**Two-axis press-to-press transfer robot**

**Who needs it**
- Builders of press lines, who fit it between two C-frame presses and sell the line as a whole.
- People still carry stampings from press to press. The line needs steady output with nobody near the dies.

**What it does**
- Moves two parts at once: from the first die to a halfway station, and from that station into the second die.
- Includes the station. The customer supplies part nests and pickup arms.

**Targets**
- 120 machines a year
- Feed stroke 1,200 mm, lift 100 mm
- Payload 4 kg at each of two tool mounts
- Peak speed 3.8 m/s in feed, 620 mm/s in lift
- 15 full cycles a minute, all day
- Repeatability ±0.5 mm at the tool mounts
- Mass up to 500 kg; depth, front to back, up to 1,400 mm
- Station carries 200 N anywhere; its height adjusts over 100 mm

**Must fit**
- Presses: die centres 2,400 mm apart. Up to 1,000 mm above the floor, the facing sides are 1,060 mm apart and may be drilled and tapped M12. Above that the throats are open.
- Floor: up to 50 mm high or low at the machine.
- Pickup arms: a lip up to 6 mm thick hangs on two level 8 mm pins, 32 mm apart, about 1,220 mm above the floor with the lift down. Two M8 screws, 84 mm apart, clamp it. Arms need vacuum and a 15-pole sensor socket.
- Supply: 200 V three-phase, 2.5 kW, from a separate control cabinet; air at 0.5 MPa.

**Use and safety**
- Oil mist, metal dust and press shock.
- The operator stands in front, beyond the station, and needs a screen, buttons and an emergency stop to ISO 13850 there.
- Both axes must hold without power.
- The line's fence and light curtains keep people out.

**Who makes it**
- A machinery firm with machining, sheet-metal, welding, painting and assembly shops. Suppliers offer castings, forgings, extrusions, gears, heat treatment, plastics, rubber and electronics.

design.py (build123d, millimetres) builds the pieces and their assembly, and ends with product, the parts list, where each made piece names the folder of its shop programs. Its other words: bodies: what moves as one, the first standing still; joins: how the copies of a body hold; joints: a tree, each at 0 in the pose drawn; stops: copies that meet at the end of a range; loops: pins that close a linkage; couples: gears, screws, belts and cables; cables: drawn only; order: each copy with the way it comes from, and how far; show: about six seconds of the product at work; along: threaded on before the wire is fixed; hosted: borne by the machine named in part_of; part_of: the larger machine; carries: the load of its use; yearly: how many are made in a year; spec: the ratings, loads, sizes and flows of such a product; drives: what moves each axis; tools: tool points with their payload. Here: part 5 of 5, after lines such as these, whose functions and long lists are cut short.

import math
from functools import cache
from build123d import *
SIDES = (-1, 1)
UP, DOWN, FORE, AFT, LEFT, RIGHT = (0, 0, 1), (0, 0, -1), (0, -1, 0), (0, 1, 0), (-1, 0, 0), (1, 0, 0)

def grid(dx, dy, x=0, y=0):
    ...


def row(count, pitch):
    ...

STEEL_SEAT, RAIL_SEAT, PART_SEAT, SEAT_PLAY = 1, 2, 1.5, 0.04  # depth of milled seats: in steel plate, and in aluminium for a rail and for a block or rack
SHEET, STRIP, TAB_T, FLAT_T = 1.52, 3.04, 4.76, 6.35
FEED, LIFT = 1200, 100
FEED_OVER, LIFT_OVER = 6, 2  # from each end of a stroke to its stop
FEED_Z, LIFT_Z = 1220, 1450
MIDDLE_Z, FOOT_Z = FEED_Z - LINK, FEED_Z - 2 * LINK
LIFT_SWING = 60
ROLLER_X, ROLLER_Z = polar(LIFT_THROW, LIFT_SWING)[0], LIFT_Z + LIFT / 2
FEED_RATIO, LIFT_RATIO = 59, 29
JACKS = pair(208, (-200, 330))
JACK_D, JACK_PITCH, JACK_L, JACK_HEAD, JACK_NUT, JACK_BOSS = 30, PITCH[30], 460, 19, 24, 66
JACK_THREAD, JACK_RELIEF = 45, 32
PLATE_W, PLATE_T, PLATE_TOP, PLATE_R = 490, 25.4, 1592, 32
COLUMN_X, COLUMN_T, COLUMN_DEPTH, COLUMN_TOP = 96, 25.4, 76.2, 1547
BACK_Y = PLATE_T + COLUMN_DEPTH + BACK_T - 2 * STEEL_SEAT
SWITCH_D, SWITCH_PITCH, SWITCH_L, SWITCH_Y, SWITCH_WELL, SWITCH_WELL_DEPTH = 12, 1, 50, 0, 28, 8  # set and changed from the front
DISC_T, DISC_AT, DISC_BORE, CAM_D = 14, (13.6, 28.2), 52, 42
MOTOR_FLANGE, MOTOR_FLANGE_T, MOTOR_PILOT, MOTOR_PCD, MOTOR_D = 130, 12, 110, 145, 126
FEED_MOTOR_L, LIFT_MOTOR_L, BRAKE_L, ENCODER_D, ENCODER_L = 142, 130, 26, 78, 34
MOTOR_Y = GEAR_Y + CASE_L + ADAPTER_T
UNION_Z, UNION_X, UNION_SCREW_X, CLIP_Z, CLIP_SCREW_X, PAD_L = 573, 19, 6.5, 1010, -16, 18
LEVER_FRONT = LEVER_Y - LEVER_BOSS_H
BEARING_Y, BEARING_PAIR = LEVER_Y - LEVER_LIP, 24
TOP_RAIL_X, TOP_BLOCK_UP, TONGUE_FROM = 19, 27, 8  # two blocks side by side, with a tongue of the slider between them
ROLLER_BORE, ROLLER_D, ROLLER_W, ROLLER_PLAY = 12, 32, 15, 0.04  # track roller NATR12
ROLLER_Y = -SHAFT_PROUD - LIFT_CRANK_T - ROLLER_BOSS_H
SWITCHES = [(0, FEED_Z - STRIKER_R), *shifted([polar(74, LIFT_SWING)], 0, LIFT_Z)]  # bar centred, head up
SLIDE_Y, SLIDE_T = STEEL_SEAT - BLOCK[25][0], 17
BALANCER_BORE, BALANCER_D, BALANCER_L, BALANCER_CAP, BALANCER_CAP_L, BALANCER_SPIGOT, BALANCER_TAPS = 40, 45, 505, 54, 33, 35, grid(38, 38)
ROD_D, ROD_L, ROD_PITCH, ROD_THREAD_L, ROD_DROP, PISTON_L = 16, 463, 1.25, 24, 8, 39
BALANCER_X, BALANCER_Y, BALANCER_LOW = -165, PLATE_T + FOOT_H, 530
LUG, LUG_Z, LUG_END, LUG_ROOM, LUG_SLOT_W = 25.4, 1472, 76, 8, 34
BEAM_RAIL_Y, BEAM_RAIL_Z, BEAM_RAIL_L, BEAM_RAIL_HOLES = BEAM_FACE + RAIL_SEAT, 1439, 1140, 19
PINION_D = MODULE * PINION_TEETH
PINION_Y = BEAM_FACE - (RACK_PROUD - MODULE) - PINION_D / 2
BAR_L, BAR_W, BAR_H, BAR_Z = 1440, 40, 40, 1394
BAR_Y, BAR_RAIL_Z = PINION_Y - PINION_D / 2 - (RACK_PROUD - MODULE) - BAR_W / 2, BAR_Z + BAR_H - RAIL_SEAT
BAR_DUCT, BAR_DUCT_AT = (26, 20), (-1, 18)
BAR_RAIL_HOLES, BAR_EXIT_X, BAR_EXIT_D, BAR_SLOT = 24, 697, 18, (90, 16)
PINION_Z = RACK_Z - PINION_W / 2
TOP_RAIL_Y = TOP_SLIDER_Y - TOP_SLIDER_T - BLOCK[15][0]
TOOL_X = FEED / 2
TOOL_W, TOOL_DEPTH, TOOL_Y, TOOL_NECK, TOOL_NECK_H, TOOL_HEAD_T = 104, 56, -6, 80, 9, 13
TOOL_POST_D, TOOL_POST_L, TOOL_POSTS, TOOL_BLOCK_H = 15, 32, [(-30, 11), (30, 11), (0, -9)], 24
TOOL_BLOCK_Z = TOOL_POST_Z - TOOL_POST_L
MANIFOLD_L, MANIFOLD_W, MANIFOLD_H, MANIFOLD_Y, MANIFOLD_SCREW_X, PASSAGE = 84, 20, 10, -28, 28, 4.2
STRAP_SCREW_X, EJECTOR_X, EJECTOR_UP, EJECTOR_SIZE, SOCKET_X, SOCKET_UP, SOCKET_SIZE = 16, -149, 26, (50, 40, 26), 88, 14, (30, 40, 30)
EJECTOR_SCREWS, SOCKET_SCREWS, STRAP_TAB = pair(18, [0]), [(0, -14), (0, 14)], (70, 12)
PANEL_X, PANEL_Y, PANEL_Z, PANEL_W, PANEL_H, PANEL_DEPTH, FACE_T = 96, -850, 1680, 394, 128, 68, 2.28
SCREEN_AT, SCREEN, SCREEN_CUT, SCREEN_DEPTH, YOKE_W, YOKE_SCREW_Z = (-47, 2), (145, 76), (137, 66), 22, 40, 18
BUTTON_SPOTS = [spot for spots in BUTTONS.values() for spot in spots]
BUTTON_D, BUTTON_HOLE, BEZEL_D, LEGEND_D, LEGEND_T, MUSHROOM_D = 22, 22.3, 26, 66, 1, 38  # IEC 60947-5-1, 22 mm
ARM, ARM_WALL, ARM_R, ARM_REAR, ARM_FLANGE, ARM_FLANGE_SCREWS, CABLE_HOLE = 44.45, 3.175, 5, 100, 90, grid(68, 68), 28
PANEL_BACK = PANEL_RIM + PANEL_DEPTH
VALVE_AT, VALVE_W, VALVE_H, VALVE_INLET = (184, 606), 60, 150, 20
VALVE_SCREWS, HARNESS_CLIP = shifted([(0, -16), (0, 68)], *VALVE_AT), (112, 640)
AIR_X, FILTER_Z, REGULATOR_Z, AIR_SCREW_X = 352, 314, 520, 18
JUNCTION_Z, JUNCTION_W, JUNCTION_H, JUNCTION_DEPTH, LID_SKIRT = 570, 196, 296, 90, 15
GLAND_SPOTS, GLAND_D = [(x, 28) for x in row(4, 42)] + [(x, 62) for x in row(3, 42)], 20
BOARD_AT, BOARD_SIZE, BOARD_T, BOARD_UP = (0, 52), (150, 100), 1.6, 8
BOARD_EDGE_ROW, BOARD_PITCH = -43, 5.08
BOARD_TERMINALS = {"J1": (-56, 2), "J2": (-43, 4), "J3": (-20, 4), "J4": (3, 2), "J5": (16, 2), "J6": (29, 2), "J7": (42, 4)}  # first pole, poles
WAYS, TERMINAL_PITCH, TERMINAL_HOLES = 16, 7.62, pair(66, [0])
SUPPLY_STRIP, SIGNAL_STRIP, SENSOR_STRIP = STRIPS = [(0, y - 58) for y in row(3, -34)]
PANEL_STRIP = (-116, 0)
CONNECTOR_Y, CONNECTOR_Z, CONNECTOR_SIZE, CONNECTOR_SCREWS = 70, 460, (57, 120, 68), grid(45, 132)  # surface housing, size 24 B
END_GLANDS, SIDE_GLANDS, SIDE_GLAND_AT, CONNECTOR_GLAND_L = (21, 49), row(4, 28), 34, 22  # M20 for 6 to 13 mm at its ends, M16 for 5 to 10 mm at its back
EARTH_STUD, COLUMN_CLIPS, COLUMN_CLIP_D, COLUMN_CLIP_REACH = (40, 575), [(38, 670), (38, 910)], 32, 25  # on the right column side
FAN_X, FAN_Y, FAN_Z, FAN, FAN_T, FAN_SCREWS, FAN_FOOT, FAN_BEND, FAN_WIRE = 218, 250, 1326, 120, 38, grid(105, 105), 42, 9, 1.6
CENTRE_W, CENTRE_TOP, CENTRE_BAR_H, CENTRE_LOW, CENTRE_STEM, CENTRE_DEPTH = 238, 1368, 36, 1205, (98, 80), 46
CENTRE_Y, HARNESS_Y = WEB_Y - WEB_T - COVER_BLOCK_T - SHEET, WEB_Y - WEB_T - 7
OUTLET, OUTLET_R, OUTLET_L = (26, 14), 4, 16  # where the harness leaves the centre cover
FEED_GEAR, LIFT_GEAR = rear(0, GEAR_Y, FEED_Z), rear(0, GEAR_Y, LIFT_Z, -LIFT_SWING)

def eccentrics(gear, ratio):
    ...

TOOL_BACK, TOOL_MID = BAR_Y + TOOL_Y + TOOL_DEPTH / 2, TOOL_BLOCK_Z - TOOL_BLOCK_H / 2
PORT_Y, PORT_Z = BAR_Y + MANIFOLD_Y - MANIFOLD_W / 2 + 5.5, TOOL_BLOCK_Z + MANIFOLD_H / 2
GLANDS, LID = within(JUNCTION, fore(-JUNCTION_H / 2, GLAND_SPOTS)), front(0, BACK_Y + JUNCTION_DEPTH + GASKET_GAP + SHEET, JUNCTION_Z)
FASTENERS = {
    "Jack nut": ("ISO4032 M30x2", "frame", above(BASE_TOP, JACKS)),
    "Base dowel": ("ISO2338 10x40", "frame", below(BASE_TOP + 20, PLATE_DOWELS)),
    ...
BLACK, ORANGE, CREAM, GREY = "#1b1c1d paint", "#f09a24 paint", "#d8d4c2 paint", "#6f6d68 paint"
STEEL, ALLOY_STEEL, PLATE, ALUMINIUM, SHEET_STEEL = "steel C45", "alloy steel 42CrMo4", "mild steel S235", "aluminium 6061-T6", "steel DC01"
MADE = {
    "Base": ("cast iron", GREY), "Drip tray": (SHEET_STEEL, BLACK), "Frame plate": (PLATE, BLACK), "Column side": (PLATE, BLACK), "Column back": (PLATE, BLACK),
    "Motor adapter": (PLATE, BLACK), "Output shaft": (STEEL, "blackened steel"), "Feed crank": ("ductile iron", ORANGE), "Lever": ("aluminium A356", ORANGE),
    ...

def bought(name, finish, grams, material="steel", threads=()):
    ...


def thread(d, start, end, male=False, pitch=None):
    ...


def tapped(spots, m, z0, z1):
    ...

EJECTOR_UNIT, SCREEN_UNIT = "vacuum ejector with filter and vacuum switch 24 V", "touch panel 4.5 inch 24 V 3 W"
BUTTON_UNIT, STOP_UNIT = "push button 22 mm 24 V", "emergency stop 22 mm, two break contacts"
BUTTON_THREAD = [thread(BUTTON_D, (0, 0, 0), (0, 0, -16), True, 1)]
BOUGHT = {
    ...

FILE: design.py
    "Tube union": bought("push-in union 6 with foot", "nickel", 14, "brass"), "Tube clip": bought("P-clip 18", "white plastic", 3, "PA6"), "Tie mount": bought("cable tie mount", "#b9b9b4 plastic", 1, "PA6"),
    "Column clip": bought(f"P-clip {COLUMN_CLIP_D}", "black plastic", 6, "PA6"), "Arm plug": bought(f"ribbed insert for {ARM} square tube, with cable hole", "black plastic", 10, "PA6"),
    "Earth lug": bought("crimp ring terminal M6 for 4 mm2", "nickel", 2, "copper"), "Earth washer": bought("toothed washer DIN 6797 for M6", "zinc steel", 0.4),
    "Vacuum fitting": bought("push-in fitting M5 for tube 6", "nickel", 5, "brass", [thread(5, (0, 0, 0), (0, 0, -4), True)]),
    "Ejector": bought(EJECTOR_UNIT, "#b4b2ad plastic", 85, "PA6", tapped(EJECTOR_SCREWS, 4, 0, 11)), "Vacuum switch": bought(EJECTOR_UNIT, "#5d6c7c plastic", 10, "ABS"),
    "Tool socket": bought("D-sub socket 15-pole in a shell", "#c9c9c4 plastic", 40, "ABS", tapped(SOCKET_SCREWS, 4, 0, 11)),
    "Fan": bought("axial fan 120 x 38, 24 V 7 W", "aluminium", 450, "aluminium"), "Fan guard": bought("wire finger guard for a 120 fan", "chrome", 35),
    "Base connector": bought("modular connector, surface housing size 24 B, with 8 power contacts 500 V 35 A, 50 signal contacts, earth and 8 glands (3 M20, 4 M16, 1 M12)", "#8c9091 paint", 780, "aluminium"),
    "Terminal strip": bought(f"barrier terminal strip {WAYS}-way 20 A", "black plastic", 110, "PBT-GF30 V0"),
    "Gland": bought("cable gland M20, with an insert for its cables", "black plastic", 12, "PA6", [thread(GLAND_D, (0, 0, 0), (0, 0, -10), True, 1.5)]),
    "Grommet": bought(f"push-in grommet for a {CABLE_HOLE} hole", "black rubber", 6, "rubber EPDM"),
    "Harness grommet": bought(f"split cable entry grommet for a {OUTLET[0]} x {OUTLET[1]} slot", "#8a8b86 plastic", 8, "rubber NBR"),
    "Gland nut": bought("gland lock nut M20", "black plastic", 2, "PA6", [thread(GLAND_D, (0, 0, 0), (0, 0, 5), pitch=1.5)]),
    "Touch screen": bought(SCREEN_UNIT, "#3c3c40 plastic", 250, "ABS", tapped([(0, y) for y in row(2, 2 * YOKE_SCREW_Z)], 4, -SCREEN_DEPTH, 9 - SCREEN_DEPTH)),
    "Screen glass": bought(SCREEN_UNIT, "#8d8f8e plastic", 10, "glass"),
    "Push button": bought(BUTTON_UNIT, "black plastic", 25, "PA6", BUTTON_THREAD), "Yellow lens": bought(BUTTON_UNIT, "#d6d53a plastic", 2, "PC"),
    "Red lens": bought(BUTTON_UNIT, "#d02a30 plastic", 2, "PC"), "Black lens": bought(BUTTON_UNIT, "#2c2c2e plastic", 2, "PC"),
    "Selector": bought("selector switch 22 mm 24 V", "black plastic", 30, "PA6", BUTTON_THREAD), "Buzzer": bought("buzzer 22 mm 24 V", "black plastic", 20, "PA6", BUTTON_THREAD),
    "Stop switch": bought(STOP_UNIT, "black plastic", 35, "PA6", BUTTON_THREAD), "Stop mushroom": bought(STOP_UNIT, "#e0454a plastic", 12, "PC"),
    "Stop legend": bought("yellow legend disc for an emergency stop", "#ecc82c plastic", 4, "PC"),
    "Button nut": bought("locking ring M22x1", "black plastic", 2, "PA6", [thread(BUTTON_D, (0, 0, 0), (0, 0, 6), pitch=1)]),
}


def one(*names):
    return [f"{name}-1" for name in names]


def every(name, count=2):
    return [f"{name}-{k + 1}" for k in range(count)]


def all_of(name):
    return every(name, len(FASTENERS[name][2]))


def carried_by(body):
    return [copy for name, (_, on, _) in FASTENERS.items() if on == body for copy in all_of(name)]


def half_of(copy_names, k):
    """Those of the first or the second of two like sub-assemblies."""
    count = len(copy_names) // 2
    return copy_names[(k - 1) * count:k * count]


def put(names, way=None, travel=60, path=None):
    step = {"put": one(names) if isinstance(names, str) and not names.startswith("@") else [names] if isinstance(names, str) else names}
    return step | ({"path": path} if path else {"from": list(way), "travel": travel} if way else {})


def singly(names, way, travel=60):
    return [put([name], way, travel) for name in names]


def sideways(names, travel=60, inward=False):
    """The left copy comes from the left and the right one from the right."""
    return [put([name], (-side if inward else side, 0, 0), travel) for name, side in zip(names, SIDES)]


def fit(*names):
    """Each fastener goes in along its own axis."""
    steps = []
    for name in names:
        size, _, places = FASTENERS[name]
        ways = [tuple(round(v) for v in place.z_axis.direction) for place in places]
        travel = int(size.split("x")[1]) + 14 if "x" in size and "403" not in size else 200 if name == "Jack nut" else 30
        steps += [put([copy for copy, its in zip(all_of(name), ways) if its == way], way, travel) for way in dict.fromkeys(ways)]
    return steps


def into_channel(name, rise):
    """Bolts and nuts come into a channel from its open side."""
    copies_of = list(zip(all_of(name), FASTENERS[name][2]))
    return [put([copy for copy, at in copies_of if side * at.position.X > 0], path=[[0, 0, rise], [side * 40, 0, 0]]) for side in SIDES]


def under_lip(name, middle, way, across):
    """Clinch nuts come in through the mouth of their box, move across to a lip, and are pressed into it from inside."""
    sides = [math.copysign(1, (at.position - Vector(middle)).dot(Vector(across))) for at in FASTENERS[name][2]]
    return [put([copy for copy, its in zip(all_of(name), sides) if its == side], path=[[0, 6 * way, 0], [-24 * side * v for v in across], [0, -40 * way, 0]]) for side in SIDES]


def group(name, *steps):
    return {"group": name, "steps": [step for some in steps for step in (some if isinstance(some, list) else [some])]}


def bearings(where, way, count=2, only=None):
    order = only or (range(1, count + 1) if way != DOWN else range(count, 0, -1))
    return [put([f"{where} bearing inner-{k}", f"{where} bearing outer-{k}"], way, 45) for k in order]


def reducer(axis):
    return one(*(f"{axis} {part}" for part in ("pin ring", "main bearing", "lip seal", "carrier", "eccentric shaft"))) + every(f"{axis} eccentric bearing") + every(f"{axis} disc")


def motor(axis):
    return one(*(f"{axis} {part}" for part in ("motor frame", "stator", "rotor", "motor front bearing", "motor rear bearing", "encoder", "brake")))


def gear_train(axis, ratio, z, gear):
    """Rotor and discs of one drive: their bodies, joints and couples."""
    name, crank = axis.lower(), f"{axis.lower()} crank"
    bodies = {f"{name} rotor": one(f"{axis} rotor", f"{axis} eccentric shaft") + every(f"{axis} eccentric bearing")}
    joints = [{"name": f"{name} rotor", "type": "hinge", "on": "frame", "moves": f"{name} rotor", "at": [0, MOTOR_Y, z], "axis": FORE}]
    couples = [{"follows": f"{name} rotor", "drive": crank, "ratio": -ratio, "between": one(f"{axis} eccentric shaft", f"{axis} carrier"), "unit": True}]
    for k, (copy, at) in enumerate(zip(every(f"{axis} disc"), eccentrics(gear, ratio))):
        disc = f"{name} disc {k + 1}"
        bodies[disc] = [copy]
        joints.append({"name": disc, "type": "hinge", "on": f"{name} rotor", "moves": disc, "at": list((at * Pos(0, 0, DISC_T / 2)).position), "axis": FORE})
        couples.append({"follows": disc, "drive": crank, "ratio": ratio + 1, "between": [copy, f"{axis} carrier-1"], "unit": True})
    return bodies, joints, couples


FEED_TRAIN, LIFT_TRAIN = gear_train("Feed", FEED_RATIO, FEED_Z, FEED_GEAR), gear_train("Lift", LIFT_RATIO, LIFT_Z, LIFT_GEAR)
MM_PER_DEGREE = math.pi * PINION_D / 360

ORDER = group(
    "robot",
    # Frame
    put("Base"),
    group("frame", put("Frame plate"), fit("Base dowel"), put(every("Proximity switch"), FORE), fit("Switch nut"), put(every("Column side"), AFT, 100), fit("Column screw"), put("Column back", AFT), fit("Back screw")),
    put("@frame", UP), fit("Base screw"), put(every("Cover spacer"), FORE), fit("Cover washer", "Cover screw"), put(every("Jack screw", 4), DOWN, 300), fit("Jack nut"), put("Drip tray", UP), fit("Tray screw"),
    put(every("Lift rail") + one("Foot rail"), FORE), fit("Lift rail screw", "Foot rail screw"),
    put(every("Lift block", 4)[::2], UP, 300), put(every("Lift block", 4)[1::2], UP, 150), put("Foot block", UP, 480),
    put("Lift scale", FORE), fit("Scale screw"), put(every("Tie mount")[:2], FORE), fit("Mount screw"),
    put(every("Buffer") + every("Lift buffer"), FORE), put(every("Buffer post") + every("Lift buffer post"), FORE), fit("Buffer screw", "Lift buffer screw"),
    # Drives. Each reducer is set in its pilot with its shaft and its adapter, and screwed fast at once; nothing else guides the shaft.
    *[step for k, axis in enumerate(("Feed", "Lift"), 1) for step in (
        group(f"{axis} reducer", put(reducer(axis)), fit(f"{axis} flange dowel"), put([f"Output shaft-{k}"], FORE), fit(f"{axis} flange screw", f"{axis} hub dowel"), put([f"Motor adapter-{k}"], AFT)),
        put(f"@{axis} reducer", AFT, 160), put(half_of(all_of("Case screw"), k), AFT, 104))],
    put(motor("Feed"), AFT, 90), put(motor("Lift"), AFT, 90), fit("Motor screw"),
    group("roller", put("Lift crank"), put("Track roller", FORE), put("Roller pin", FORE), fit("Roller plug"), put("Grease nipple", (math.cos(math.radians(LIFT_SWING)), 0, math.sin(math.radians(LIFT_SWING))), 20)),
    put("@roller", FORE), fit("Lift hub screw"),
    group("crank", put("Feed crank"), put("Middle shim", FORE), put("Middle pin", FORE)), put("@crank", FORE), fit("Feed hub screw"),
    # Lift slide and beam
    group("beam", put("Head beam"), put("Beam rail", FORE), fit("Beam rail screw"), put("Rack", FORE), fit("Beam rack screw")),
    group("slide", put("Lift slide"), put(every("Slot bar"), AFT), fit("Slot screw"), put("Balancer lug", AFT), fit("Lug screw"),
          put("@beam", FORE), fit("Beam dowel", "Beam screw"), put("Pointer", LEFT), fit("Pointer screw")),
    put("@slide", FORE, 160), fit("Slide screw"),
    group("balancer", put(one("Balancer barrel", "Balancer rod")), put(every("Balancer foot"), FORE), fit("Balancer cap screw", "Rod nut")),
    put("@balancer", path=[[0, 0, -20], [0, 120, 0]]), fit("Balancer washer", "Balancer screw"), put("Balancer hood", AFT, 80), fit("Hood screw"),
    # Linkage. All six bearings are pressed into the lever on the bench, and their bores slide on to the pins.
    put("Foot slider", FORE), fit("Foot slider screw"),
    group("slider", put("Top slider"), put(every("Top block"), FORE), fit("Top slider screw"), put("Top pin", AFT)),
    group("lever", put("Lever"), bearings("Top", FORE), bearings("Middle", FORE), bearings("Foot", FORE), put("@slider", FORE), fit("Top washer", "Top screw")),
    put("@lever", FORE, 120), fit("Middle washer", "Middle screw", "Foot washer", "Foot screw"),
    put(one("Middle cap", "Foot cap"), FORE), fit("Cap screw"), put(every("Tube union") + every("Tube clip"), FORE), fit("Union screw", "Clip screw", "Harness clip screw"),
    group("bracket", put("Bracket web"), put(every("Top rail"), AFT), fit("Top rail screw"), put(every("Cover block") + ["Tie mount-3"], FORE), fit("Cover block screw", "Web mount screw"),
          put("Bracket flange", UP), fit("Web screw")),
    put("@bracket", UP, 320),
    # Telescope
    group("carriage", put("Carriage"), put(every("Beam block"), AFT), fit("Beam block screw"), put("Pinion shelf", DOWN), fit("Shelf dowel", "Shelf screw"), put(every("Bar block"), DOWN), fit("Bar block screw")),
    group("bar", put("Feed bar"), put("Bar rail", UP), fit("Bar rail screw"), put(["Rack-2"], AFT), put(all_of("Bar rack screw"), FORE, 50), put("@carriage", RIGHT, 1000)),
    put("@bar", RIGHT, 1350), fit("Flange screw"),
    group("pinion", put("Pinion"), bearings("Pinion", DOWN)), put("Pinion spacer", DOWN, 40), put("@pinion", DOWN, 40), put("Pinion axle", DOWN, 40),
    sideways(every("Head end plate"), 170), fit("Head end screw"), sideways(every("Bar end plate")), fit("Bar end screw"),
    # Tool mounts, each screwed together on the bench
    *[step for k, side in enumerate(SIDES, 1) for step in (
        group(f"tool base {k}", put([f"Tool base-{k}"]), put(half_of(all_of("Tool dowel"), k), UP, 30)),
        group(f"tool {k}", put([f"Tool block-{k}"]), put(half_of(every("Tool insert", 4), k) + half_of(all_of("Tool pin"), k), FORE, 30), put([f"Vacuum manifold-{k}"], UP),
              put(half_of(all_of("Manifold screw"), k), UP, 24), put(half_of(every("Tool post", 6), k), UP), put([f"Tool head-{k}"], UP), put(f"@tool base {k}", UP),
              put(half_of(all_of("Tool post screw"), k), DOWN, 94), put([f"Vacuum fitting-{k}"], (-side, 0, 0), 10)),
        put(f"@tool {k}", DOWN), put(half_of(all_of("Tool base screw"), k), DOWN, 100), put([f"Tool handle-{k}"], (-side, 0, 0)))],
    fit("Tool clamp washer", "Tool clamp screw", "Manifold plug"), put(every("Tool strap"), AFT, 20), fit("Strap screw"),
    *[put([f"Ejector-{k}", f"Vacuum switch-{k}"], FORE) for k in (1, 2)], put(every("Tool socket"), FORE), fit("Ejector screw"),
    # Air and electrics
    put(one("Base connector", "Earth washer") + every("Column clip"), RIGHT), put("Earth lug", RIGHT), fit("Connector screw", "Earth screw", "Column clip screw"),
    put("Valve base", FORE), put(every("Solenoid valve"), FORE), singly(every("Valve elbow"), FORE), fit("Valve screw", "Solenoid screw"), put("Air bracket", AFT), fit("Air bracket screw"),
    put(one("Filter regulator", "Filter bowl", "Filter gauge"), FORE), put(one("Balancer regulator", "Balancer gauge"), FORE), fit("Air unit screw"),
    group("junction", put("Junction tray"), fit("Standoff"), under_lip("Lid nut", (0, 0, JUNCTION_Z), -1, RIGHT), put(every("Gland", len(GLANDS)), DOWN, 30), put(every("Gland nut", len(GLANDS)), UP, 20),
          put("Junction board", AFT, 100), fit("Board screw")),
    put("@junction", AFT), fit("Junction screw"), put(every("Terminal strip", 3), AFT, 100), fit("Terminal screw"),
    group("lid", put("Junction lid"), put("Junction gasket", FORE)), put("@lid", AFT), fit("Lid screw"),
    # Ties, guards and fan
    put(every("Tie bar"), AFT), fit("Tie washer", "Tie screw"), put(every("Tie angle"), FORE, 80), fit("Angle screw", "Press bolt"),
    *[step for k in (1, 2) for step in (group(f"guard {k}", put([f"Guard frame-{k}"]), put([f"Guard mesh-{k}"], FORE), put(half_of(all_of("Mesh screw"), k), FORE, 12)), put(f"@guard {k}", AFT, 30))],
    fit("Guard screw"), put("Fan bracket", AFT), fit("Fan foot screw"), put("Fan", RIGHT), put("Fan guard", RIGHT), fit("Fan screw"),
    # Operator panel
    group("arm", put("Panel arm"), singly(every("Arm cheek"), AFT, 100), put("Arm flange", FORE), put(every("Cheek spacer"), DOWN)), put("@arm", path=[[0, 20, 0], [0, 0, 200]]), fit("Cheek screw"),
    put("Arm plug", AFT, 30),
    group("box", put("Panel box"), under_lip("Panel nut", (PANEL_X, 0, PANEL_Z), 1, UP), fit("Strip nut"), put(["Terminal strip-4"], FORE, 80), fit("Strip screw")),
    put("@box", FORE), fit("Box screw"), put("Grommet", FORE, 20),
    group("face", put("Panel face"), put(one("Touch screen", "Screen glass"), FORE), put("Screen yoke", AFT), fit("Yoke screw"), put("Stop legend", FORE),
          [put([f"Push button-{k}", lens_copy], FORE) for k, lens_copy in enumerate(one("Yellow lens", "Red lens") + every("Black lens", 3), 1)],
          put(one("Selector", "Buzzer"), FORE), put(one("Stop switch", "Stop mushroom"), FORE), put(every("Button nut", len(BUTTON_SPOTS)), AFT), put("Panel gasket", AFT)),
    put("@face", FORE), fit("Panel screw"),
    # Intermediate table
    group("table bracket", put("Bracket foot"), put("Bracket shelf", LEFT), put("Bracket gusset", DOWN)), put("@table bracket", FORE, 150), fit("Bracket bolt"),
    put("Table arm", UP), fit("Table arm washer", "Table arm screw"), group("post", put("Sub-plate"), put("Table post", DOWN)), put("@post", UP, 160), fit("Clamp screw"),
    put("Table plate", UP), fit("Table screw"), put(every("Table channel", 4)[:2], UP), into_channel("Channel bolt", 17),
    put(every("Table channel", 4)[2:], UP), into_channel("Stack bolt", 21), into_channel("Stack nut", -12), put(every("Nest latch"), UP), fit("Latch screw"), into_channel("Latch nut", -10),
    # Covers. The lower one comes in under the table, rises behind its bracket and is hooked on.
    put("Head cover", FORE, 200), fit("Head cover washer", "Head cover screw"),
    group("centre cover", put("Centre cover"), put("Harness grommet", AFT)), put("@centre cover", FORE), fit("Centre cover screw"),
    put("Lower cover", path=[[0, 0, 26], [0, -70, 0], [0, 0, -120], [0, -320, 0]]), fit("Cover lock screw"),
).pop("steps")


def lead(d, finish, *stops):
    """A cable or tube through its stops; a name between them says which body carries those that follow."""
    body, points = "frame", []
    for stop in stops:
        if isinstance(stop, str):
            body = stop
        else:
            points.append((body, Vector(stop[:3]), stop[3] if len(stop) > 3 else None))
    legs = [(b[1] - a[1]).normalized() for a, b in zip(points, points[1:])]
    ways = [way or [round(v, 3) for v in (before + after).normalized()] for (_, _, way), before, after in zip(points, legs[:1] + legs, legs + legs[-1:])]
    return {"d": d, "finish": finish, "through": [[on, [round(v, 1) for v in at], list(way)] for (on, at, _), way in zip(points, ways)]}


SHEATH, YELLOW_TUBE, BLACK_TUBE, GREY_SHEATH = "black rubber", "#d9a92c plastic", "black plastic", "#55534e plastic"
RED_WIRE, BLUE_WIRE, WHITE_WIRE, EARTH_WIRE = "red plastic", "blue plastic", "white plastic", "#7fa52c plastic"
GLAND_Z, STRIP_Y = JUNCTION_Z - JUNCTION_H / 2, BACK_Y + SHEET
BOARD_Y, BOARD_Z = BACK_Y + BOARD_UP + BOARD_T + 4, JUNCTION_Z + BOARD_AT[1] + BOARD_EDGE_ROW - 5
DUCT_Y, DUCT_Z = BAR_Y + BAR_DUCT_AT[0], BAR_Z + BAR_DUCT_AT[1]
UNION_Y, CLIP_Y, EJECTOR_Y, EJECTOR_Z = LEVER_FRONT - 15, LEVER_FRONT - 10.5, TOOL_BACK - EJECTOR_SIZE[2] / 2, TOOL_MID + EJECTOR_UP
FLANK = COLUMN_X + COLUMN_T / 2
BOARD_POLES = [first + k * BOARD_PITCH for name, (first, poles) in BOARD_TERMINALS.items() if name != "J3" for k in range(poles)]

# What each way of the three strips in the junction box carries. The strip in the panel is laid out as the signal strip, and the panel cable joins the two core for core.
PANEL_WAYS = ("24 V", "0 V", "halt", "selector", "button 1", "button 2", "button 3", "reset", "buzzer", "stop 1 out", "stop 1 back", "stop 2 out", "stop 2 back", "data +", "data -", "screen")

STRIP_WAYS = {
    SUPPLY_STRIP: ("supply +", "supply -", "safety out", "safety back", "lift release", "feed release", "left grip", "right grip", "24 V", "0 V", "fan +", "fan -",
                   "left valve +", "left valve -", "right valve +", "right valve -"),
    SIGNAL_STRIP: PANEL_WAYS,
    SENSOR_STRIP: ("24 V", "0 V", "bar centred", "head up", "tools 24 V", "tools 0 V", "left vacuum", "left tool 1", "left tool 2", "right vacuum", "right tool 1", "right tool 2"),
}
# The glands of the junction box; the two switches, the tools and valves, and the brakes and fan share one each, through an insert
SWITCH_GLAND, BRAKE_GLAND, TOOL_GLAND, SENSOR_GLAND, CONTROL_GLAND, SIGNAL_GLAND, PANEL_GLAND = GLAND_SPOTS


def terminal(strip, name, side):
    """The upper or lower screw of one way in the junction box."""
    return -row(WAYS, TERMINAL_PITCH)[STRIP_WAYS[strip].index(name)], STRIP_Y + 12, JUNCTION_Z + strip[1] + 7.5 * side


def link(finish, start, end, over):
    """A single core from the lower screw of one way to the upper screw of another."""
    a, b = terminal(*start, -1), terminal(*end, 1)
    return lead(2, finish, (*a, AFT), (a[0], a[1] + 6, a[2], AFT), ((a[0] + b[0]) / 2, STRIP_Y + over, (a[2] + b[2]) / 2), (b[0], b[1] + 6, b[2], FORE), (*b, FORE))


def through_gland(spot, dx=0, dy=0):
    return [(dx - spot[0], BACK_Y + spot[1] + dy, GLAND_Z + dz, DOWN) for dz in (12, -28)]


def from_terminal(strip, name, spot, dx=0, dy=0):
    """From the lower screws of a terminal strip, over the strips below it and down through a gland."""
    x, y, z = terminal(strip, name, -1)
    return (x, y + 6, z, (0, 0.8, -0.6)), *through_gland(spot, dx, dy)


def end_gland(k, side):
    """The mouth of a gland at the upper or the lower end of the base connector."""
    return FLANK + END_GLANDS[k], CONNECTOR_Y, CONNECTOR_Z + side * (CONNECTOR_SIZE[1] / 2 + CONNECTOR_GLAND_L), UP


def side_gland(k):
    return FLANK + SIDE_GLAND_AT, CONNECTOR_Y + CONNECTOR_SIZE[0] / 2 + CONNECTOR_GLAND_L, CONNECTOR_Z + SIDE_GLANDS[k]


def up_column(dx, dy):
    """Through both clips on the side of the column, at this place in the bundle."""
    return [(FLANK + COLUMN_CLIP_D / 2 + 1.5 + dx, y + COLUMN_CLIP_REACH + dy, z + dz, UP) for y, z in COLUMN_CLIPS for dz in (-8, 8)]


def through_harness_clip(dx, dy):
    return [(HARNESS_CLIP[0] - CLIP_SCREW_X + dx, dy - 10.5, HARNESS_CLIP[1] + dz, UP) for dz in (-8, 8)]


def motor_lead(d, start, z, tip, back, lane, dx, dy):
    """From the base connector up the right of the column to a motor's socket."""
    y = MOTOR_Y + back
    return lead(d, SHEATH, *start, *up_column(dx, dy), (lane, y, 1140, UP), (lane, y, z + tip - lane, UP), (tip, y, z, LEFT))


def encoder_lead(k, z, length, lane, dx):
    x, y, low = side_gland(k)
    return motor_lead(7, [(x, y, low, AFT), (x, y + 52 - 9 * k, 540, UP)], z, 67, length + 16, lane, dx, 5)


def brake_lead(k, z, length, lane):
    """Straight from its two poles on the board to the side of a motor."""
    x, y, side = -BOARD_TERMINALS["J3"][0] - (2 * k + 0.5) * BOARD_PITCH, MOTOR_Y + length - 56, SIDES[k]
    return lead(5, SHEATH, (x, BOARD_Y, BOARD_Z, (0, 0.8, -0.6)), (x + 4, STRIP_Y + 36, 520, DOWN), *through_gland(BRAKE_GLAND, -2.6 * side, 2), (60, 200 + 6 * k, 350, RIGHT), (170, 176 + 6 * k, 450, UP),
                *up_column(5 * side, 11), (lane, y, 1140, UP), (lane, y, z - 50, UP), (MOTOR_D / 2, y, z, LEFT))


def up_to_bar(side, dx, dy, lane, dz, exit_dy):
    """From the clip on the lever by a free loop to the grommet under the centre cover, up behind that cover, and along the duct of the bar to one end."""
    out = (side, 0, 0)
    return ("lever", (dx, CLIP_Y + dy, CLIP_Z - 10, UP), (dx, CLIP_Y + dy, CLIP_Z + 10, UP), (35 + dx, CLIP_Y - 60 + dy, CLIP_Z + 55, UP),
            "bar", *[(side * lane, HARNESS_Y, z, UP) for z in (CENTRE_LOW - OUTLET_L, CENTRE_LOW + 10, BAR_Z - 18)], (side * 28, BAR_Y - BAR_W / 2, DUCT_Z + dz, (side, 1, 0)),
            (side * 90, DUCT_Y + exit_dy, DUCT_Z + dz, out), (side * (BAR_EXIT_X - 15), DUCT_Y + exit_dy, DUCT_Z + dz, out), (side * (BAR_EXIT_X + 2), DUCT_Y + exit_dy, BAR_Z - 4, DOWN))


def tool_lines(side):
    """The air tube, tool cable, vacuum tube and switch lead of one tool mount."""
    x, ejector_x, elbow_x = side * TOOL_X, side * (TOOL_X + EJECTOR_X), VALVE_AT[0] - side * 14
    inward, socket_x, socket_z = (-side, 0, 0), side * (TOOL_X + SOCKET_X), TOOL_MID + SOCKET_UP
    return [
        lead(6, YELLOW_TUBE, (elbow_x, -68, VALVE_AT[1] - 74, DOWN), "foot", (100, -190, 368 + side * 4, LEFT),
             "lever", (side * 8, UNION_Y, FOOT_Z - 30, UP), (side * UNION_X, UNION_Y, UNION_Z - 24, UP), (side * UNION_X, UNION_Y, UNION_Z + 24, UP), (side * 9, UNION_Y - 1, MIDDLE_Z, UP),
             *up_to_bar(side, side * 3.2, 0, 7.6, -3, -3), (x + side * 112, BAR_Y - 26, TOOL_MID + 10, DOWN), (x + side * 40, BAR_Y - 30, TOOL_MID - 48, inward),
             (ejector_x + side * 34, EJECTOR_Y, TOOL_MID - 30, inward), (ejector_x, EJECTOR_Y, EJECTOR_Z - 28, UP)),
        lead(4.5, SHEATH, *from_terminal(SENSOR_STRIP, "left vacuum" if side < 0 else "right vacuum", TOOL_GLAND, side * 2.5, 2.5), (10 + side * 4, 110, 362, FORE), (50 + side * 4, -10, 380, FORE), (122 + side * 4, -40, 450, UP),
             *through_harness_clip(-2, side * 3), (120 + side * 3, -50, 685, FORE), (112 + side * 4, -100, 560, DOWN), "foot", (70, -134, 392 + side * 4, LEFT),
             "lever", (side * 3, UNION_Y - 8, FOOT_Z - 20, UP), (side * 3, UNION_Y, UNION_Z, UP), (side * 2.5, UNION_Y - 1, MIDDLE_Z, UP),
             *up_to_bar(side, 0, side * 5, 2.3, 3.5, 4), (socket_x + side * 6, TOOL_BACK - 15, socket_z + SOCKET_SIZE[1] / 2, DOWN)),
        lead(6, YELLOW_TUBE, "bar", (ejector_x + side * 39, EJECTOR_Y, EJECTOR_Z, (side, 0, 0)), (x - side * (MANIFOLD_L / 2 + 16), PORT_Y, PORT_Z, (side, 0, 0))),
        lead(4, SHEATH, "bar", (socket_x, TOOL_BACK - 15, socket_z - SOCKET_SIZE[1] / 2, DOWN), (x + side * 10, BAR_Y, TOOL_MID - 62, inward),
             (ejector_x + side * 8, EJECTOR_Y - 18, EJECTOR_Z - 40, UP), (ejector_x + side * 8, EJECTOR_Y - 18, EJECTOR_Z - 5.5, UP)),
    ]


def panel_terminal(k, side=0):
    """The upper or lower screw of one terminal, or the bridge between them."""
    return PANEL_X + PANEL_STRIP[0] + row(WAYS, TERMINAL_PITCH)[k], PANEL_BACK - SHEET - (10 if side else 18), PANEL_Z + 7.5 * side


def panel_wire(finish, k, spot, dx, dz):
    """From one terminal of the panel's strip to a tag on the back of a button."""
    side, x, z = math.copysign(1, spot[1]), PANEL_X + spot[0] + dx, PANEL_Z + spot[1] + dz
    return lead(2, finish, (*panel_terminal(k, side), FORE), ((panel_terminal(k)[0] + x) / 2, PANEL_Y + 46, z), (x, PANEL_Y + 40, z, FORE))


def panel_wires():
    """24 V is linked from button to button; each button and the buzzer has a way of its own, the stop button four, and the screen takes its supply from the first two."""
    *buttons, buzzer, stop = BUTTON_SPOTS
    chain = [(PANEL_X + x - 5, PANEL_Z + z) for x, z in (buttons[k] for k in (0, 1, 3, 4, 5, 2))]
    return [panel_wire(RED_WIRE, 0, buttons[0], -5, 0), panel_wire(BLUE_WIRE, 1, buzzer, -5, 0),
            *[lead(2, RED_WIRE, (a[0], PANEL_Y + 40, a[1], AFT), ((a[0] + b[0]) / 2, PANEL_Y + 49, (a[1] + b[1]) / 2), (b[0], PANEL_Y + 40, b[1], FORE)) for a, b in zip(chain, chain[1:])],
            *[panel_wire(WHITE_WIRE, k, spot, 4, 2 * (k % 3 - 1)) for k, spot in enumerate(buttons + [buzzer], 2)],
            *[panel_wire(RED_WIRE, k, stop, *tag) for k, tag in enumerate(grid(9, 9), PANEL_WAYS.index("stop 1 out"))],
            *[lead(2, finish, (*panel_terminal(k, -1), FORE), (PANEL_X - 164, PANEL_Y + 44, PANEL_Z - 4 * k), (PANEL_X - 104, PANEL_Y + SCREEN_DEPTH, PANEL_Z - 4 * k, FORE))
              for k, finish in enumerate((RED_WIRE, BLUE_WIRE))]]


product = {
    "name": "Two-axis press-to-press transfer robot",
    "yearly": 120,
    "pieces": {
        **{name: {"folder": name.lower().replace(" ", "_").replace("-", "_"), "material": material, "finish": finish} for name, (material, finish) in MADE.items()},
        **{name: {"bought": size} for name, (size, _, _) in FASTENERS.items()},
        **{name: {"bought": FASTENERS[name][0], "hosted": True} for name in ("Press bolt", "Bracket bolt")},
        **BOUGHT,
        "Base": {"folder": "base", "material": MADE["Base"][0], "finish": GREY, "threads": [thread(JACK_D, (*at, 0), (*at, -JACK_THREAD), pitch=JACK_PITCH) for at in JACKS]},
        "Balancer lug": {"folder": "balancer_lug", "material": STEEL, "finish": MADE["Balancer lug"][1],
                         "threads": [thread(12, *((0, BALANCER_Y - SLIDE_Y, side * LUG / 2) for side in SIDES), pitch=ROD_PITCH)]},
    },
    "bodies": {
        "frame": [],
        "head": every("Lift block", 4) + every("Slot bar") + every("Head end plate") + carried_by("head")
        + one("Lift slide", "Balancer lug", "Balancer rod", "Pointer", "Head beam", "Beam rail", "Rack", "Head cover"),
        "carriage": one("Carriage", "Pinion shelf", "Pinion spacer", "Pinion axle") + every("Beam block") + every("Bar block") + every("Pinion bearing inner") + carried_by("carriage"),
        "pinion": one("Pinion") + every("Pinion bearing outer"),
        "bar": one("Feed bar", "Bar rail", "Bracket flange", "Bracket web", "Centre cover", "Harness grommet") + ["Rack-2", "Tie mount-3"] + every("Tool post", 6) + every("Tool insert", 4) + carried_by("bar")
        + [copy for name in ("Top rail", "Bar end plate", "Cover block", "Tool base", "Tool head", "Tool block", "Vacuum manifold", "Vacuum fitting", "Tool handle", "Tool strap", "Ejector",
                             "Vacuum switch", "Tool socket") for copy in every(name)],
        "top slider": one("Top slider", "Top pin") + every("Top block") + every("Top bearing inner") + carried_by("top slider"),
        "feed crank": one("Feed crank", "Middle shim", "Middle pin", "Output shaft", "Feed carrier") + every("Middle bearing inner") + carried_by("feed crank"),
        "lever": one("Lever", "Middle cap", "Foot cap", "Tube clip") + every("Tube union") + carried_by("lever")
        + [copy for where in ("Top", "Middle", "Foot") for copy in every(f"{where} bearing outer")],
        "foot": one("Foot slider", "Foot block") + every("Foot bearing inner") + carried_by("foot"),
        "lift crank": one("Lift crank", "Roller pin", "Track roller", "Grease nipple", "Lift carrier") + ["Output shaft-2"] + carried_by("lift crank"),
        **FEED_TRAIN[0], **LIFT_TRAIN[0],
    },
    "joins": [
        *[[cheek, "Panel arm-1", "weld"] for cheek in every("Arm cheek") + one("Arm flange")], [*one("Table post", "Sub-plate"), "weld"], [*one("Table post", "Table arm"), "clamp"],
        [*one("Bracket shelf", "Bracket foot"), "weld"], [*one("Bracket gusset", "Bracket foot"), "weld"], [*one("Bracket gusset", "Bracket shelf"), "weld"],
        *[[pin, "Frame plate-1", "press"] for pin in all_of("Base dowel")], [*one("Roller pin", "Lift crank"), "press"], [*one("Arm plug", "Panel arm"), "press"],
        *[[pin, f"Output shaft-{k}", "press"] for k, axis in enumerate(("Feed", "Lift"), 1) for pin in all_of(f"{axis} hub dowel")],
        *[[pin, "Head beam-1", "press"] for pin in all_of("Beam dowel")], *[[pin, f"Tool block-{k // 2 + 1}", "press"] for k, pin in enumerate(all_of("Tool pin"))],
        *[[pin, "Carriage-1", "press"] for pin in all_of("Shelf dowel")], *[[pin, f"Tool base-{k // 2 + 1}", "press"] for k, pin in enumerate(all_of("Tool dowel"))],
        [*one("Junction gasket", "Junction lid"), "glue"], [*one("Panel gasket", "Panel face"), "glue"], [*one("Harness grommet", "Centre cover"), "press"],
        *[[ring_copy, "Lever-1", "press"] for where in ("Top", "Middle", "Foot") for ring_copy in every(f"{where} bearing outer")],
        *[[ring_copy, "Pinion-1", "press"] for ring_copy in every("Pinion bearing outer")],
        *[[nut, "Junction tray-1", "press"] for nut in all_of("Standoff") + all_of("Lid nut")], *[[nut, "Panel box-1", "press"] for nut in all_of("Panel nut") + all_of("Strip nut")],
        *[[f"Tool handle-{k}", f"Tool block-{k}", "glue"] for k in (1, 2)], [*one("Screen glass", "Touch screen"), "glue"],
    ],
    # The ranges run from stop to stop; the controller works from 0 to -100 in the lift and from -600 to 600 in the feed
    "joints": [
        {"name": "lift", "type": "slide", "on": "frame", "moves": "head", "at": [0, SLIDE_Y, LIFT_Z], "axis": UP, "range": [-LIFT - LIFT_OVER, LIFT_OVER]},
        {"name": "feed", "type": "slide", "on": "head", "moves": "bar", "at": [0, BAR_Y, BAR_RAIL_Z], "axis": RIGHT, "range": [side * (FEED / 2 + FEED_OVER) for side in SIDES]},
        {"name": "carriage", "type": "slide", "on": "head", "moves": "carriage", "at": [0, BEAM_RAIL_Y, BEAM_RAIL_Z], "axis": RIGHT},
        {"name": "pinion", "type": "hinge", "on": "carriage", "moves": "pinion", "at": [0, PINION_Y, PINION_Z], "axis": UP},
        {"name": "top slider", "type": "slide", "on": "bar", "moves": "top slider", "at": [0, TOP_RAIL_Y, FEED_Z + TOP_BLOCK_UP], "axis": UP},
        {"name": "feed crank", "type": "hinge", "on": "frame", "moves": "feed crank", "at": [0, 0, FEED_Z], "axis": FORE},
        {"name": "lever", "type": "hinge", "on": "feed crank", "moves": "lever", "at": [0, BEARING_Y, MIDDLE_Z], "axis": FORE},
        {"name": "foot", "type": "slide", "on": "frame", "moves": "foot", "at": [0, STEEL_SEAT, FOOT_Z], "axis": UP},
        {"name": "lift crank", "type": "hinge", "on": "frame", "moves": "lift crank", "at": [0, 0, LIFT_Z], "axis": FORE},
        *FEED_TRAIN[1], *LIFT_TRAIN[1],
    ],
    "loops": [
        {"between": ["lever", "foot"], "at": [0, BEARING_Y, FOOT_Z], "axis": FORE},
        {"between": ["lever", "top slider"], "at": [0, BEARING_Y, FEED_Z], "axis": FORE},
        {"between": ["head", "lift crank"], "type": "slot", "at": [ROLLER_X, ROLLER_Y - ROLLER_W / 2, ROLLER_Z], "axis": FORE, "along": RIGHT},
    ],
    "couples": [
        {"follows": "pinion", "drive": "feed", "ratio": 0.5 / MM_PER_DEGREE, "between": ["Pinion-1", "Rack-2"]},
        {"follows": "carriage", "drive": "pinion", "ratio": MM_PER_DEGREE, "between": ["Rack-1", "Pinion-1"]},
        *FEED_TRAIN[2], *LIFT_TRAIN[2],
    ],
    "stops": [
        *[{"joint": "lift", "at": end, "between": ["Lift crank-1", buffer_copy]} for end, buffer_copy in zip((-LIFT - LIFT_OVER, LIFT_OVER), every("Lift buffer"))],
        *[{"joint": "feed", "at": side * (FEED / 2 + FEED_OVER), "between": ["Feed crank-1", buffer_copy]} for side, buffer_copy in zip(SIDES, every("Buffer"))],
    ],
    # At mid-stroke, with 85% through each reducer: 7.2 and 21.5 N m x 59 on the 730 lever; 4.8 and 14.3 N m x 29 on the lift crank.
    "drives": [
        {"joint": "feed", "by": one("Feed stator", "Feed rotor"), "rated": 490, "peak": 1470, "speed": 3800, "brake": True},
        {"joint": "lift", "by": one("Lift stator", "Lift rotor"), "rated": 2040, "peak": 6100, "speed": 620, "brake": True},
    ],
    "tools": [{"on": f"Tool block-{k}", "at": [side * TOOL_X, BAR_Y + TOOL_Y, TOOL_BLOCK_Z - TOOL_BLOCK_H], "payload_kg": 4} for k, side in enumerate(SIDES, 1)],
    # Electrics. The cabinet stands apart and is left out, with its fuses, safety relay, two contactors and overload protection; its plug goes into the base connector.
    #   200 V three-phase, from two servo amplifiers behind the contactors:
    #     feed motor, 9.4 A rated and 28 A peak, by the 12 mm cable (4 x 2.5 mm2); lift motor, 5.6 A and 17 A, by its 12 mm cable (4 x 2.5 mm2)
    #   Earth: each motor by the fourth core of its cable, and the frame by a 4 mm2 lead from the connector to a bare spot on the column
    #   5 V, 0.2 A from each amplifier: the two absolute encoders, by the 7 mm screened cables; the amplifiers keep each axis within its stroke by them
    #   24 V from a 5 A supply in the cabinet, of which 2.6 A is drawn, by the 10 mm control cable (8 cores) to the supply strip and the junction board, which fuses it at 4 A:
    #     two brakes, 0.8 A each, from the board's two relays, by the 5 mm cables; fan, 0.3 A, by a 4 mm cable; two valves, 0.04 A each, by a 4.5 mm cable;
    #     by links to the signal strip: touch panel, buttons, selector and buzzer, 0.3 A, by the 9 mm panel cable (16 cores) through the arm to the panel's own strip;
    #     by links to the sensor strip: two proximity switches, 0.01 A each, by 4 mm cables; two vacuum switches and two tool sockets, 0.1 A a side, by the 4.5 mm cables over the lever
    #   Signals go to the base connector and the controller: from the signal strip by a 9 mm cable (14 cores), and from the sensor strip by a 7 mm cable (8 cores)
    #   The stop button's two contacts are the two monitored channels of the safety relay. It has both amplifiers brake at peak torque, then opens both contactors and,
    #   by two contacts in series, the supply of both brakes. Without power the amplifiers short their motors and the brakes fall in. The valves keep the parts gripped.
    # Air, 0.5 MPa: filter regulator to the two valves and their ejectors, and by its own regulator to the balancer.
    "cables": [
        motor_lead(12, [end_gland(0, 1)], FEED_Z, 91, FEED_MOTOR_L - 30, 140, -6.2, -6), motor_lead(12, [end_gland(1, 1)], LIFT_Z, 91, LIFT_MOTOR_L - 30, 160, 6.2, -6),
        encoder_lead(3, FEED_Z, FEED_MOTOR_L, 140, -9), encoder_lead(2, LIFT_Z, LIFT_MOTOR_L, 160, 9), brake_lead(0, LIFT_Z, LIFT_MOTOR_L, 176), brake_lead(1, FEED_Z, FEED_MOTOR_L, 120),
        lead(4, EARTH_WIRE, (FLANK + 3.7, EARTH_STUD[0], EARTH_STUD[1] - 20, DOWN), (FLANK + 6, 33, 520, DOWN), (FLANK + 8, 33, 376, DOWN), (FLANK + 14, 50, 354), end_gland(0, -1)),
        lead(10, GREY_SHEATH, *from_terminal(SUPPLY_STRIP, "lift release", CONTROL_GLAND), (104, 140, 346), end_gland(1, -1)),
        lead(9, GREY_SHEATH, *from_terminal(SIGNAL_STRIP, "buzzer", SIGNAL_GLAND), (70, 222, 352, RIGHT), (143, 190, 410, UP), (*side_gland(1), FORE)),
        lead(7, GREY_SHEATH, *from_terminal(SENSOR_STRIP, "right tool 2", SENSOR_GLAND), (20, 160, 356, RIGHT), (110, 162, 366, RIGHT), (140, 158, 396, UP), (*side_gland(0), FORE)),
        *[link(finish, start, end, over) for finish, rail_name, over in ((RED_WIRE, "24 V", 24), (BLUE_WIRE, "0 V", 27)) for start, end in (
            ((SUPPLY_STRIP, rail_name), (SIGNAL_STRIP, rail_name)), ((SIGNAL_STRIP, rail_name), (SENSOR_STRIP, rail_name)), ((SENSOR_STRIP, rail_name), (SENSOR_STRIP, f"tools {rail_name}")))],
        lead(9, SHEATH, *from_terminal(SIGNAL_STRIP, "stop 2 back", PANEL_GLAND), (30, 246, 344, RIGHT), (182, 190, 440, UP), *up_column(0, 3.5), (128, 70, 1400, UP), (130, 170, 1590, UP),
             (PANEL_X, ARM_REAR + 14, PANEL_Z, FORE), (PANEL_X, PANEL_BACK + 2, PANEL_Z, FORE), (PANEL_X - 26, PANEL_BACK - 27, PANEL_Z, LEFT), (*panel_terminal(-1), (-1, 0.5, 0))),
        lead(5, GREY_SHEATH, (*panel_terminal(-3), FORE), (panel_terminal(-3)[0], PANEL_Y + SCREEN_DEPTH, PANEL_Z, FORE)),
        *panel_wires(),
        *[lead(4, GREY_SHEATH, *from_terminal(SENSOR_STRIP, name, SWITCH_GLAND, side * 2.3), (side * 6 + 62, 112, 378, FORE), (60 + side * 6, 70, 440, UP), (62 + side * 6, 70, z - 70, UP),
               (x + 12, SWITCH_L + 34, z - 12), (x, SWITCH_Y + SWITCH_L, z, FORE)) for side, name, (x, z) in zip(SIDES, ("bar centred", "head up"), SWITCHES)],
        lead(4, SHEATH, *from_terminal(SUPPLY_STRIP, "fan +", BRAKE_GLAND, 0, -2.6), (60, 192, 350, RIGHT), (170, 169, 450, UP), *up_column(0, 12.5), (200, 200, 1100),
             (FAN_X + FAN_T / 2, FAN_Y, FAN_Z - FAN / 2, UP)),
        lead(4.5, SHEATH, *from_terminal(SUPPLY_STRIP, "left valve -", TOOL_GLAND, 0, -3), (20, 110, 372, FORE), (62, -10, 392, FORE), (134, -24, 460, UP), *through_harness_clip(4, 0),
             (146, -28, 712, (1, -1, 0)), (VALVE_AT[0] - 19, -40, VALVE_AT[1] + 72, DOWN)),
        lead(4.5, SHEATH, (VALVE_AT[0] - 15, -50, VALVE_AT[1] + 72, UP), (VALVE_AT[0], -50, VALVE_AT[1] + 96, RIGHT), (VALVE_AT[0] + 19, -50, VALVE_AT[1] + 72, DOWN)),
        *[lead(2, finish, (-x, STRIP_Y + 12, JUNCTION_Z + SUPPLY_STRIP[1] + 7.5, UP), (-pole, BOARD_Y, BOARD_Z, UP))
          for x, pole, finish in zip(row(WAYS, TERMINAL_PITCH), BOARD_POLES, (RED_WIRE, BLUE_WIRE) * (WAYS // 2))],
        *tool_lines(-1), *tool_lines(1),
        lead(10, BLACK_TUBE, (AIR_X - 51, PLATE_T - 35, FILTER_Z, LEFT), (264, 16, 276, AFT), (260, 90, 336), (200, 112, 348, LEFT), (90, 116, 341, LEFT), (66, 60, 346, FORE), (74, -20, 356), (150, -36, 380),
             (VALVE_AT[0], -30, 470, UP), (VALVE_AT[0], -30, VALVE_AT[1] - VALVE_H / 2 - VALVE_INLET, UP)),
        lead(6, BLACK_TUBE, (AIR_X - 43, PLATE_T - 35, FILTER_Z + 24, UP), (280, -6, 470, UP), (AIR_X - 43, PLATE_T - 27, REGULATOR_Z, RIGHT)),
        lead(6, BLACK_TUBE, (AIR_X + 43, PLATE_T - 27, REGULATOR_Z, RIGHT), (425, 40, 516, AFT), (330, 124, 420), (200, 128, 342, LEFT), (-110, 128, 339, LEFT),
             (BALANCER_X, 128, 410, UP), (BALANCER_X, 128, BALANCER_LOW - 10, UP), (BALANCER_X, BALANCER_Y + BALANCER_CAP / 2 + 16, BALANCER_LOW + BALANCER_CAP_L / 2, FORE)),
        lead(12, BLACK_TUBE, (AIR_X + 51, PLATE_T - 35, FILTER_Z, RIGHT), (455, 20, 250, DOWN), (440, 160, 6, AFT), (420, 420, 6, AFT)),
    ],
    "order": ORDER,
    # One cycle: fetch from the upstream die and the table, set down on the table and in the next die, and park between the presses
    "show": [
        {"move": {"feed": -FEED / 2}, "seconds": 1}, {"move": {"lift": -LIFT}, "seconds": 0.6}, {"move": {"lift": 0}, "seconds": 0.6},
        {"move": {"feed": FEED / 2}, "seconds": 1.6}, {"move": {"lift": -LIFT}, "seconds": 0.6}, {"move": {"lift": 0}, "seconds": 0.6}, {"move": {"feed": 0}, "seconds": 1},
    ],
    # The presses steady the frame by its ties and carry the table; their fence and light curtains keep hands away from the bar and the linkage
    "part_of": "press line",
    "carries": [{"on": one("Table plate"), "newtons": 200}],
    "spec": {
        "grams": 454000, "volts": 200, "watts": 2500,
        # Vacuum through each manifold, from the port of the pickup arm to the ejector's tube
        "flows": [{"of": "air", "bar": 0.8, "in": [side * TOOL_X, PORT_Y - 3, PORT_Z], "out": [side * (TOOL_X - MANIFOLD_L / 2 - 8), PORT_Y, PORT_Z], "bore": 2} for side in SIDES],
    },
}
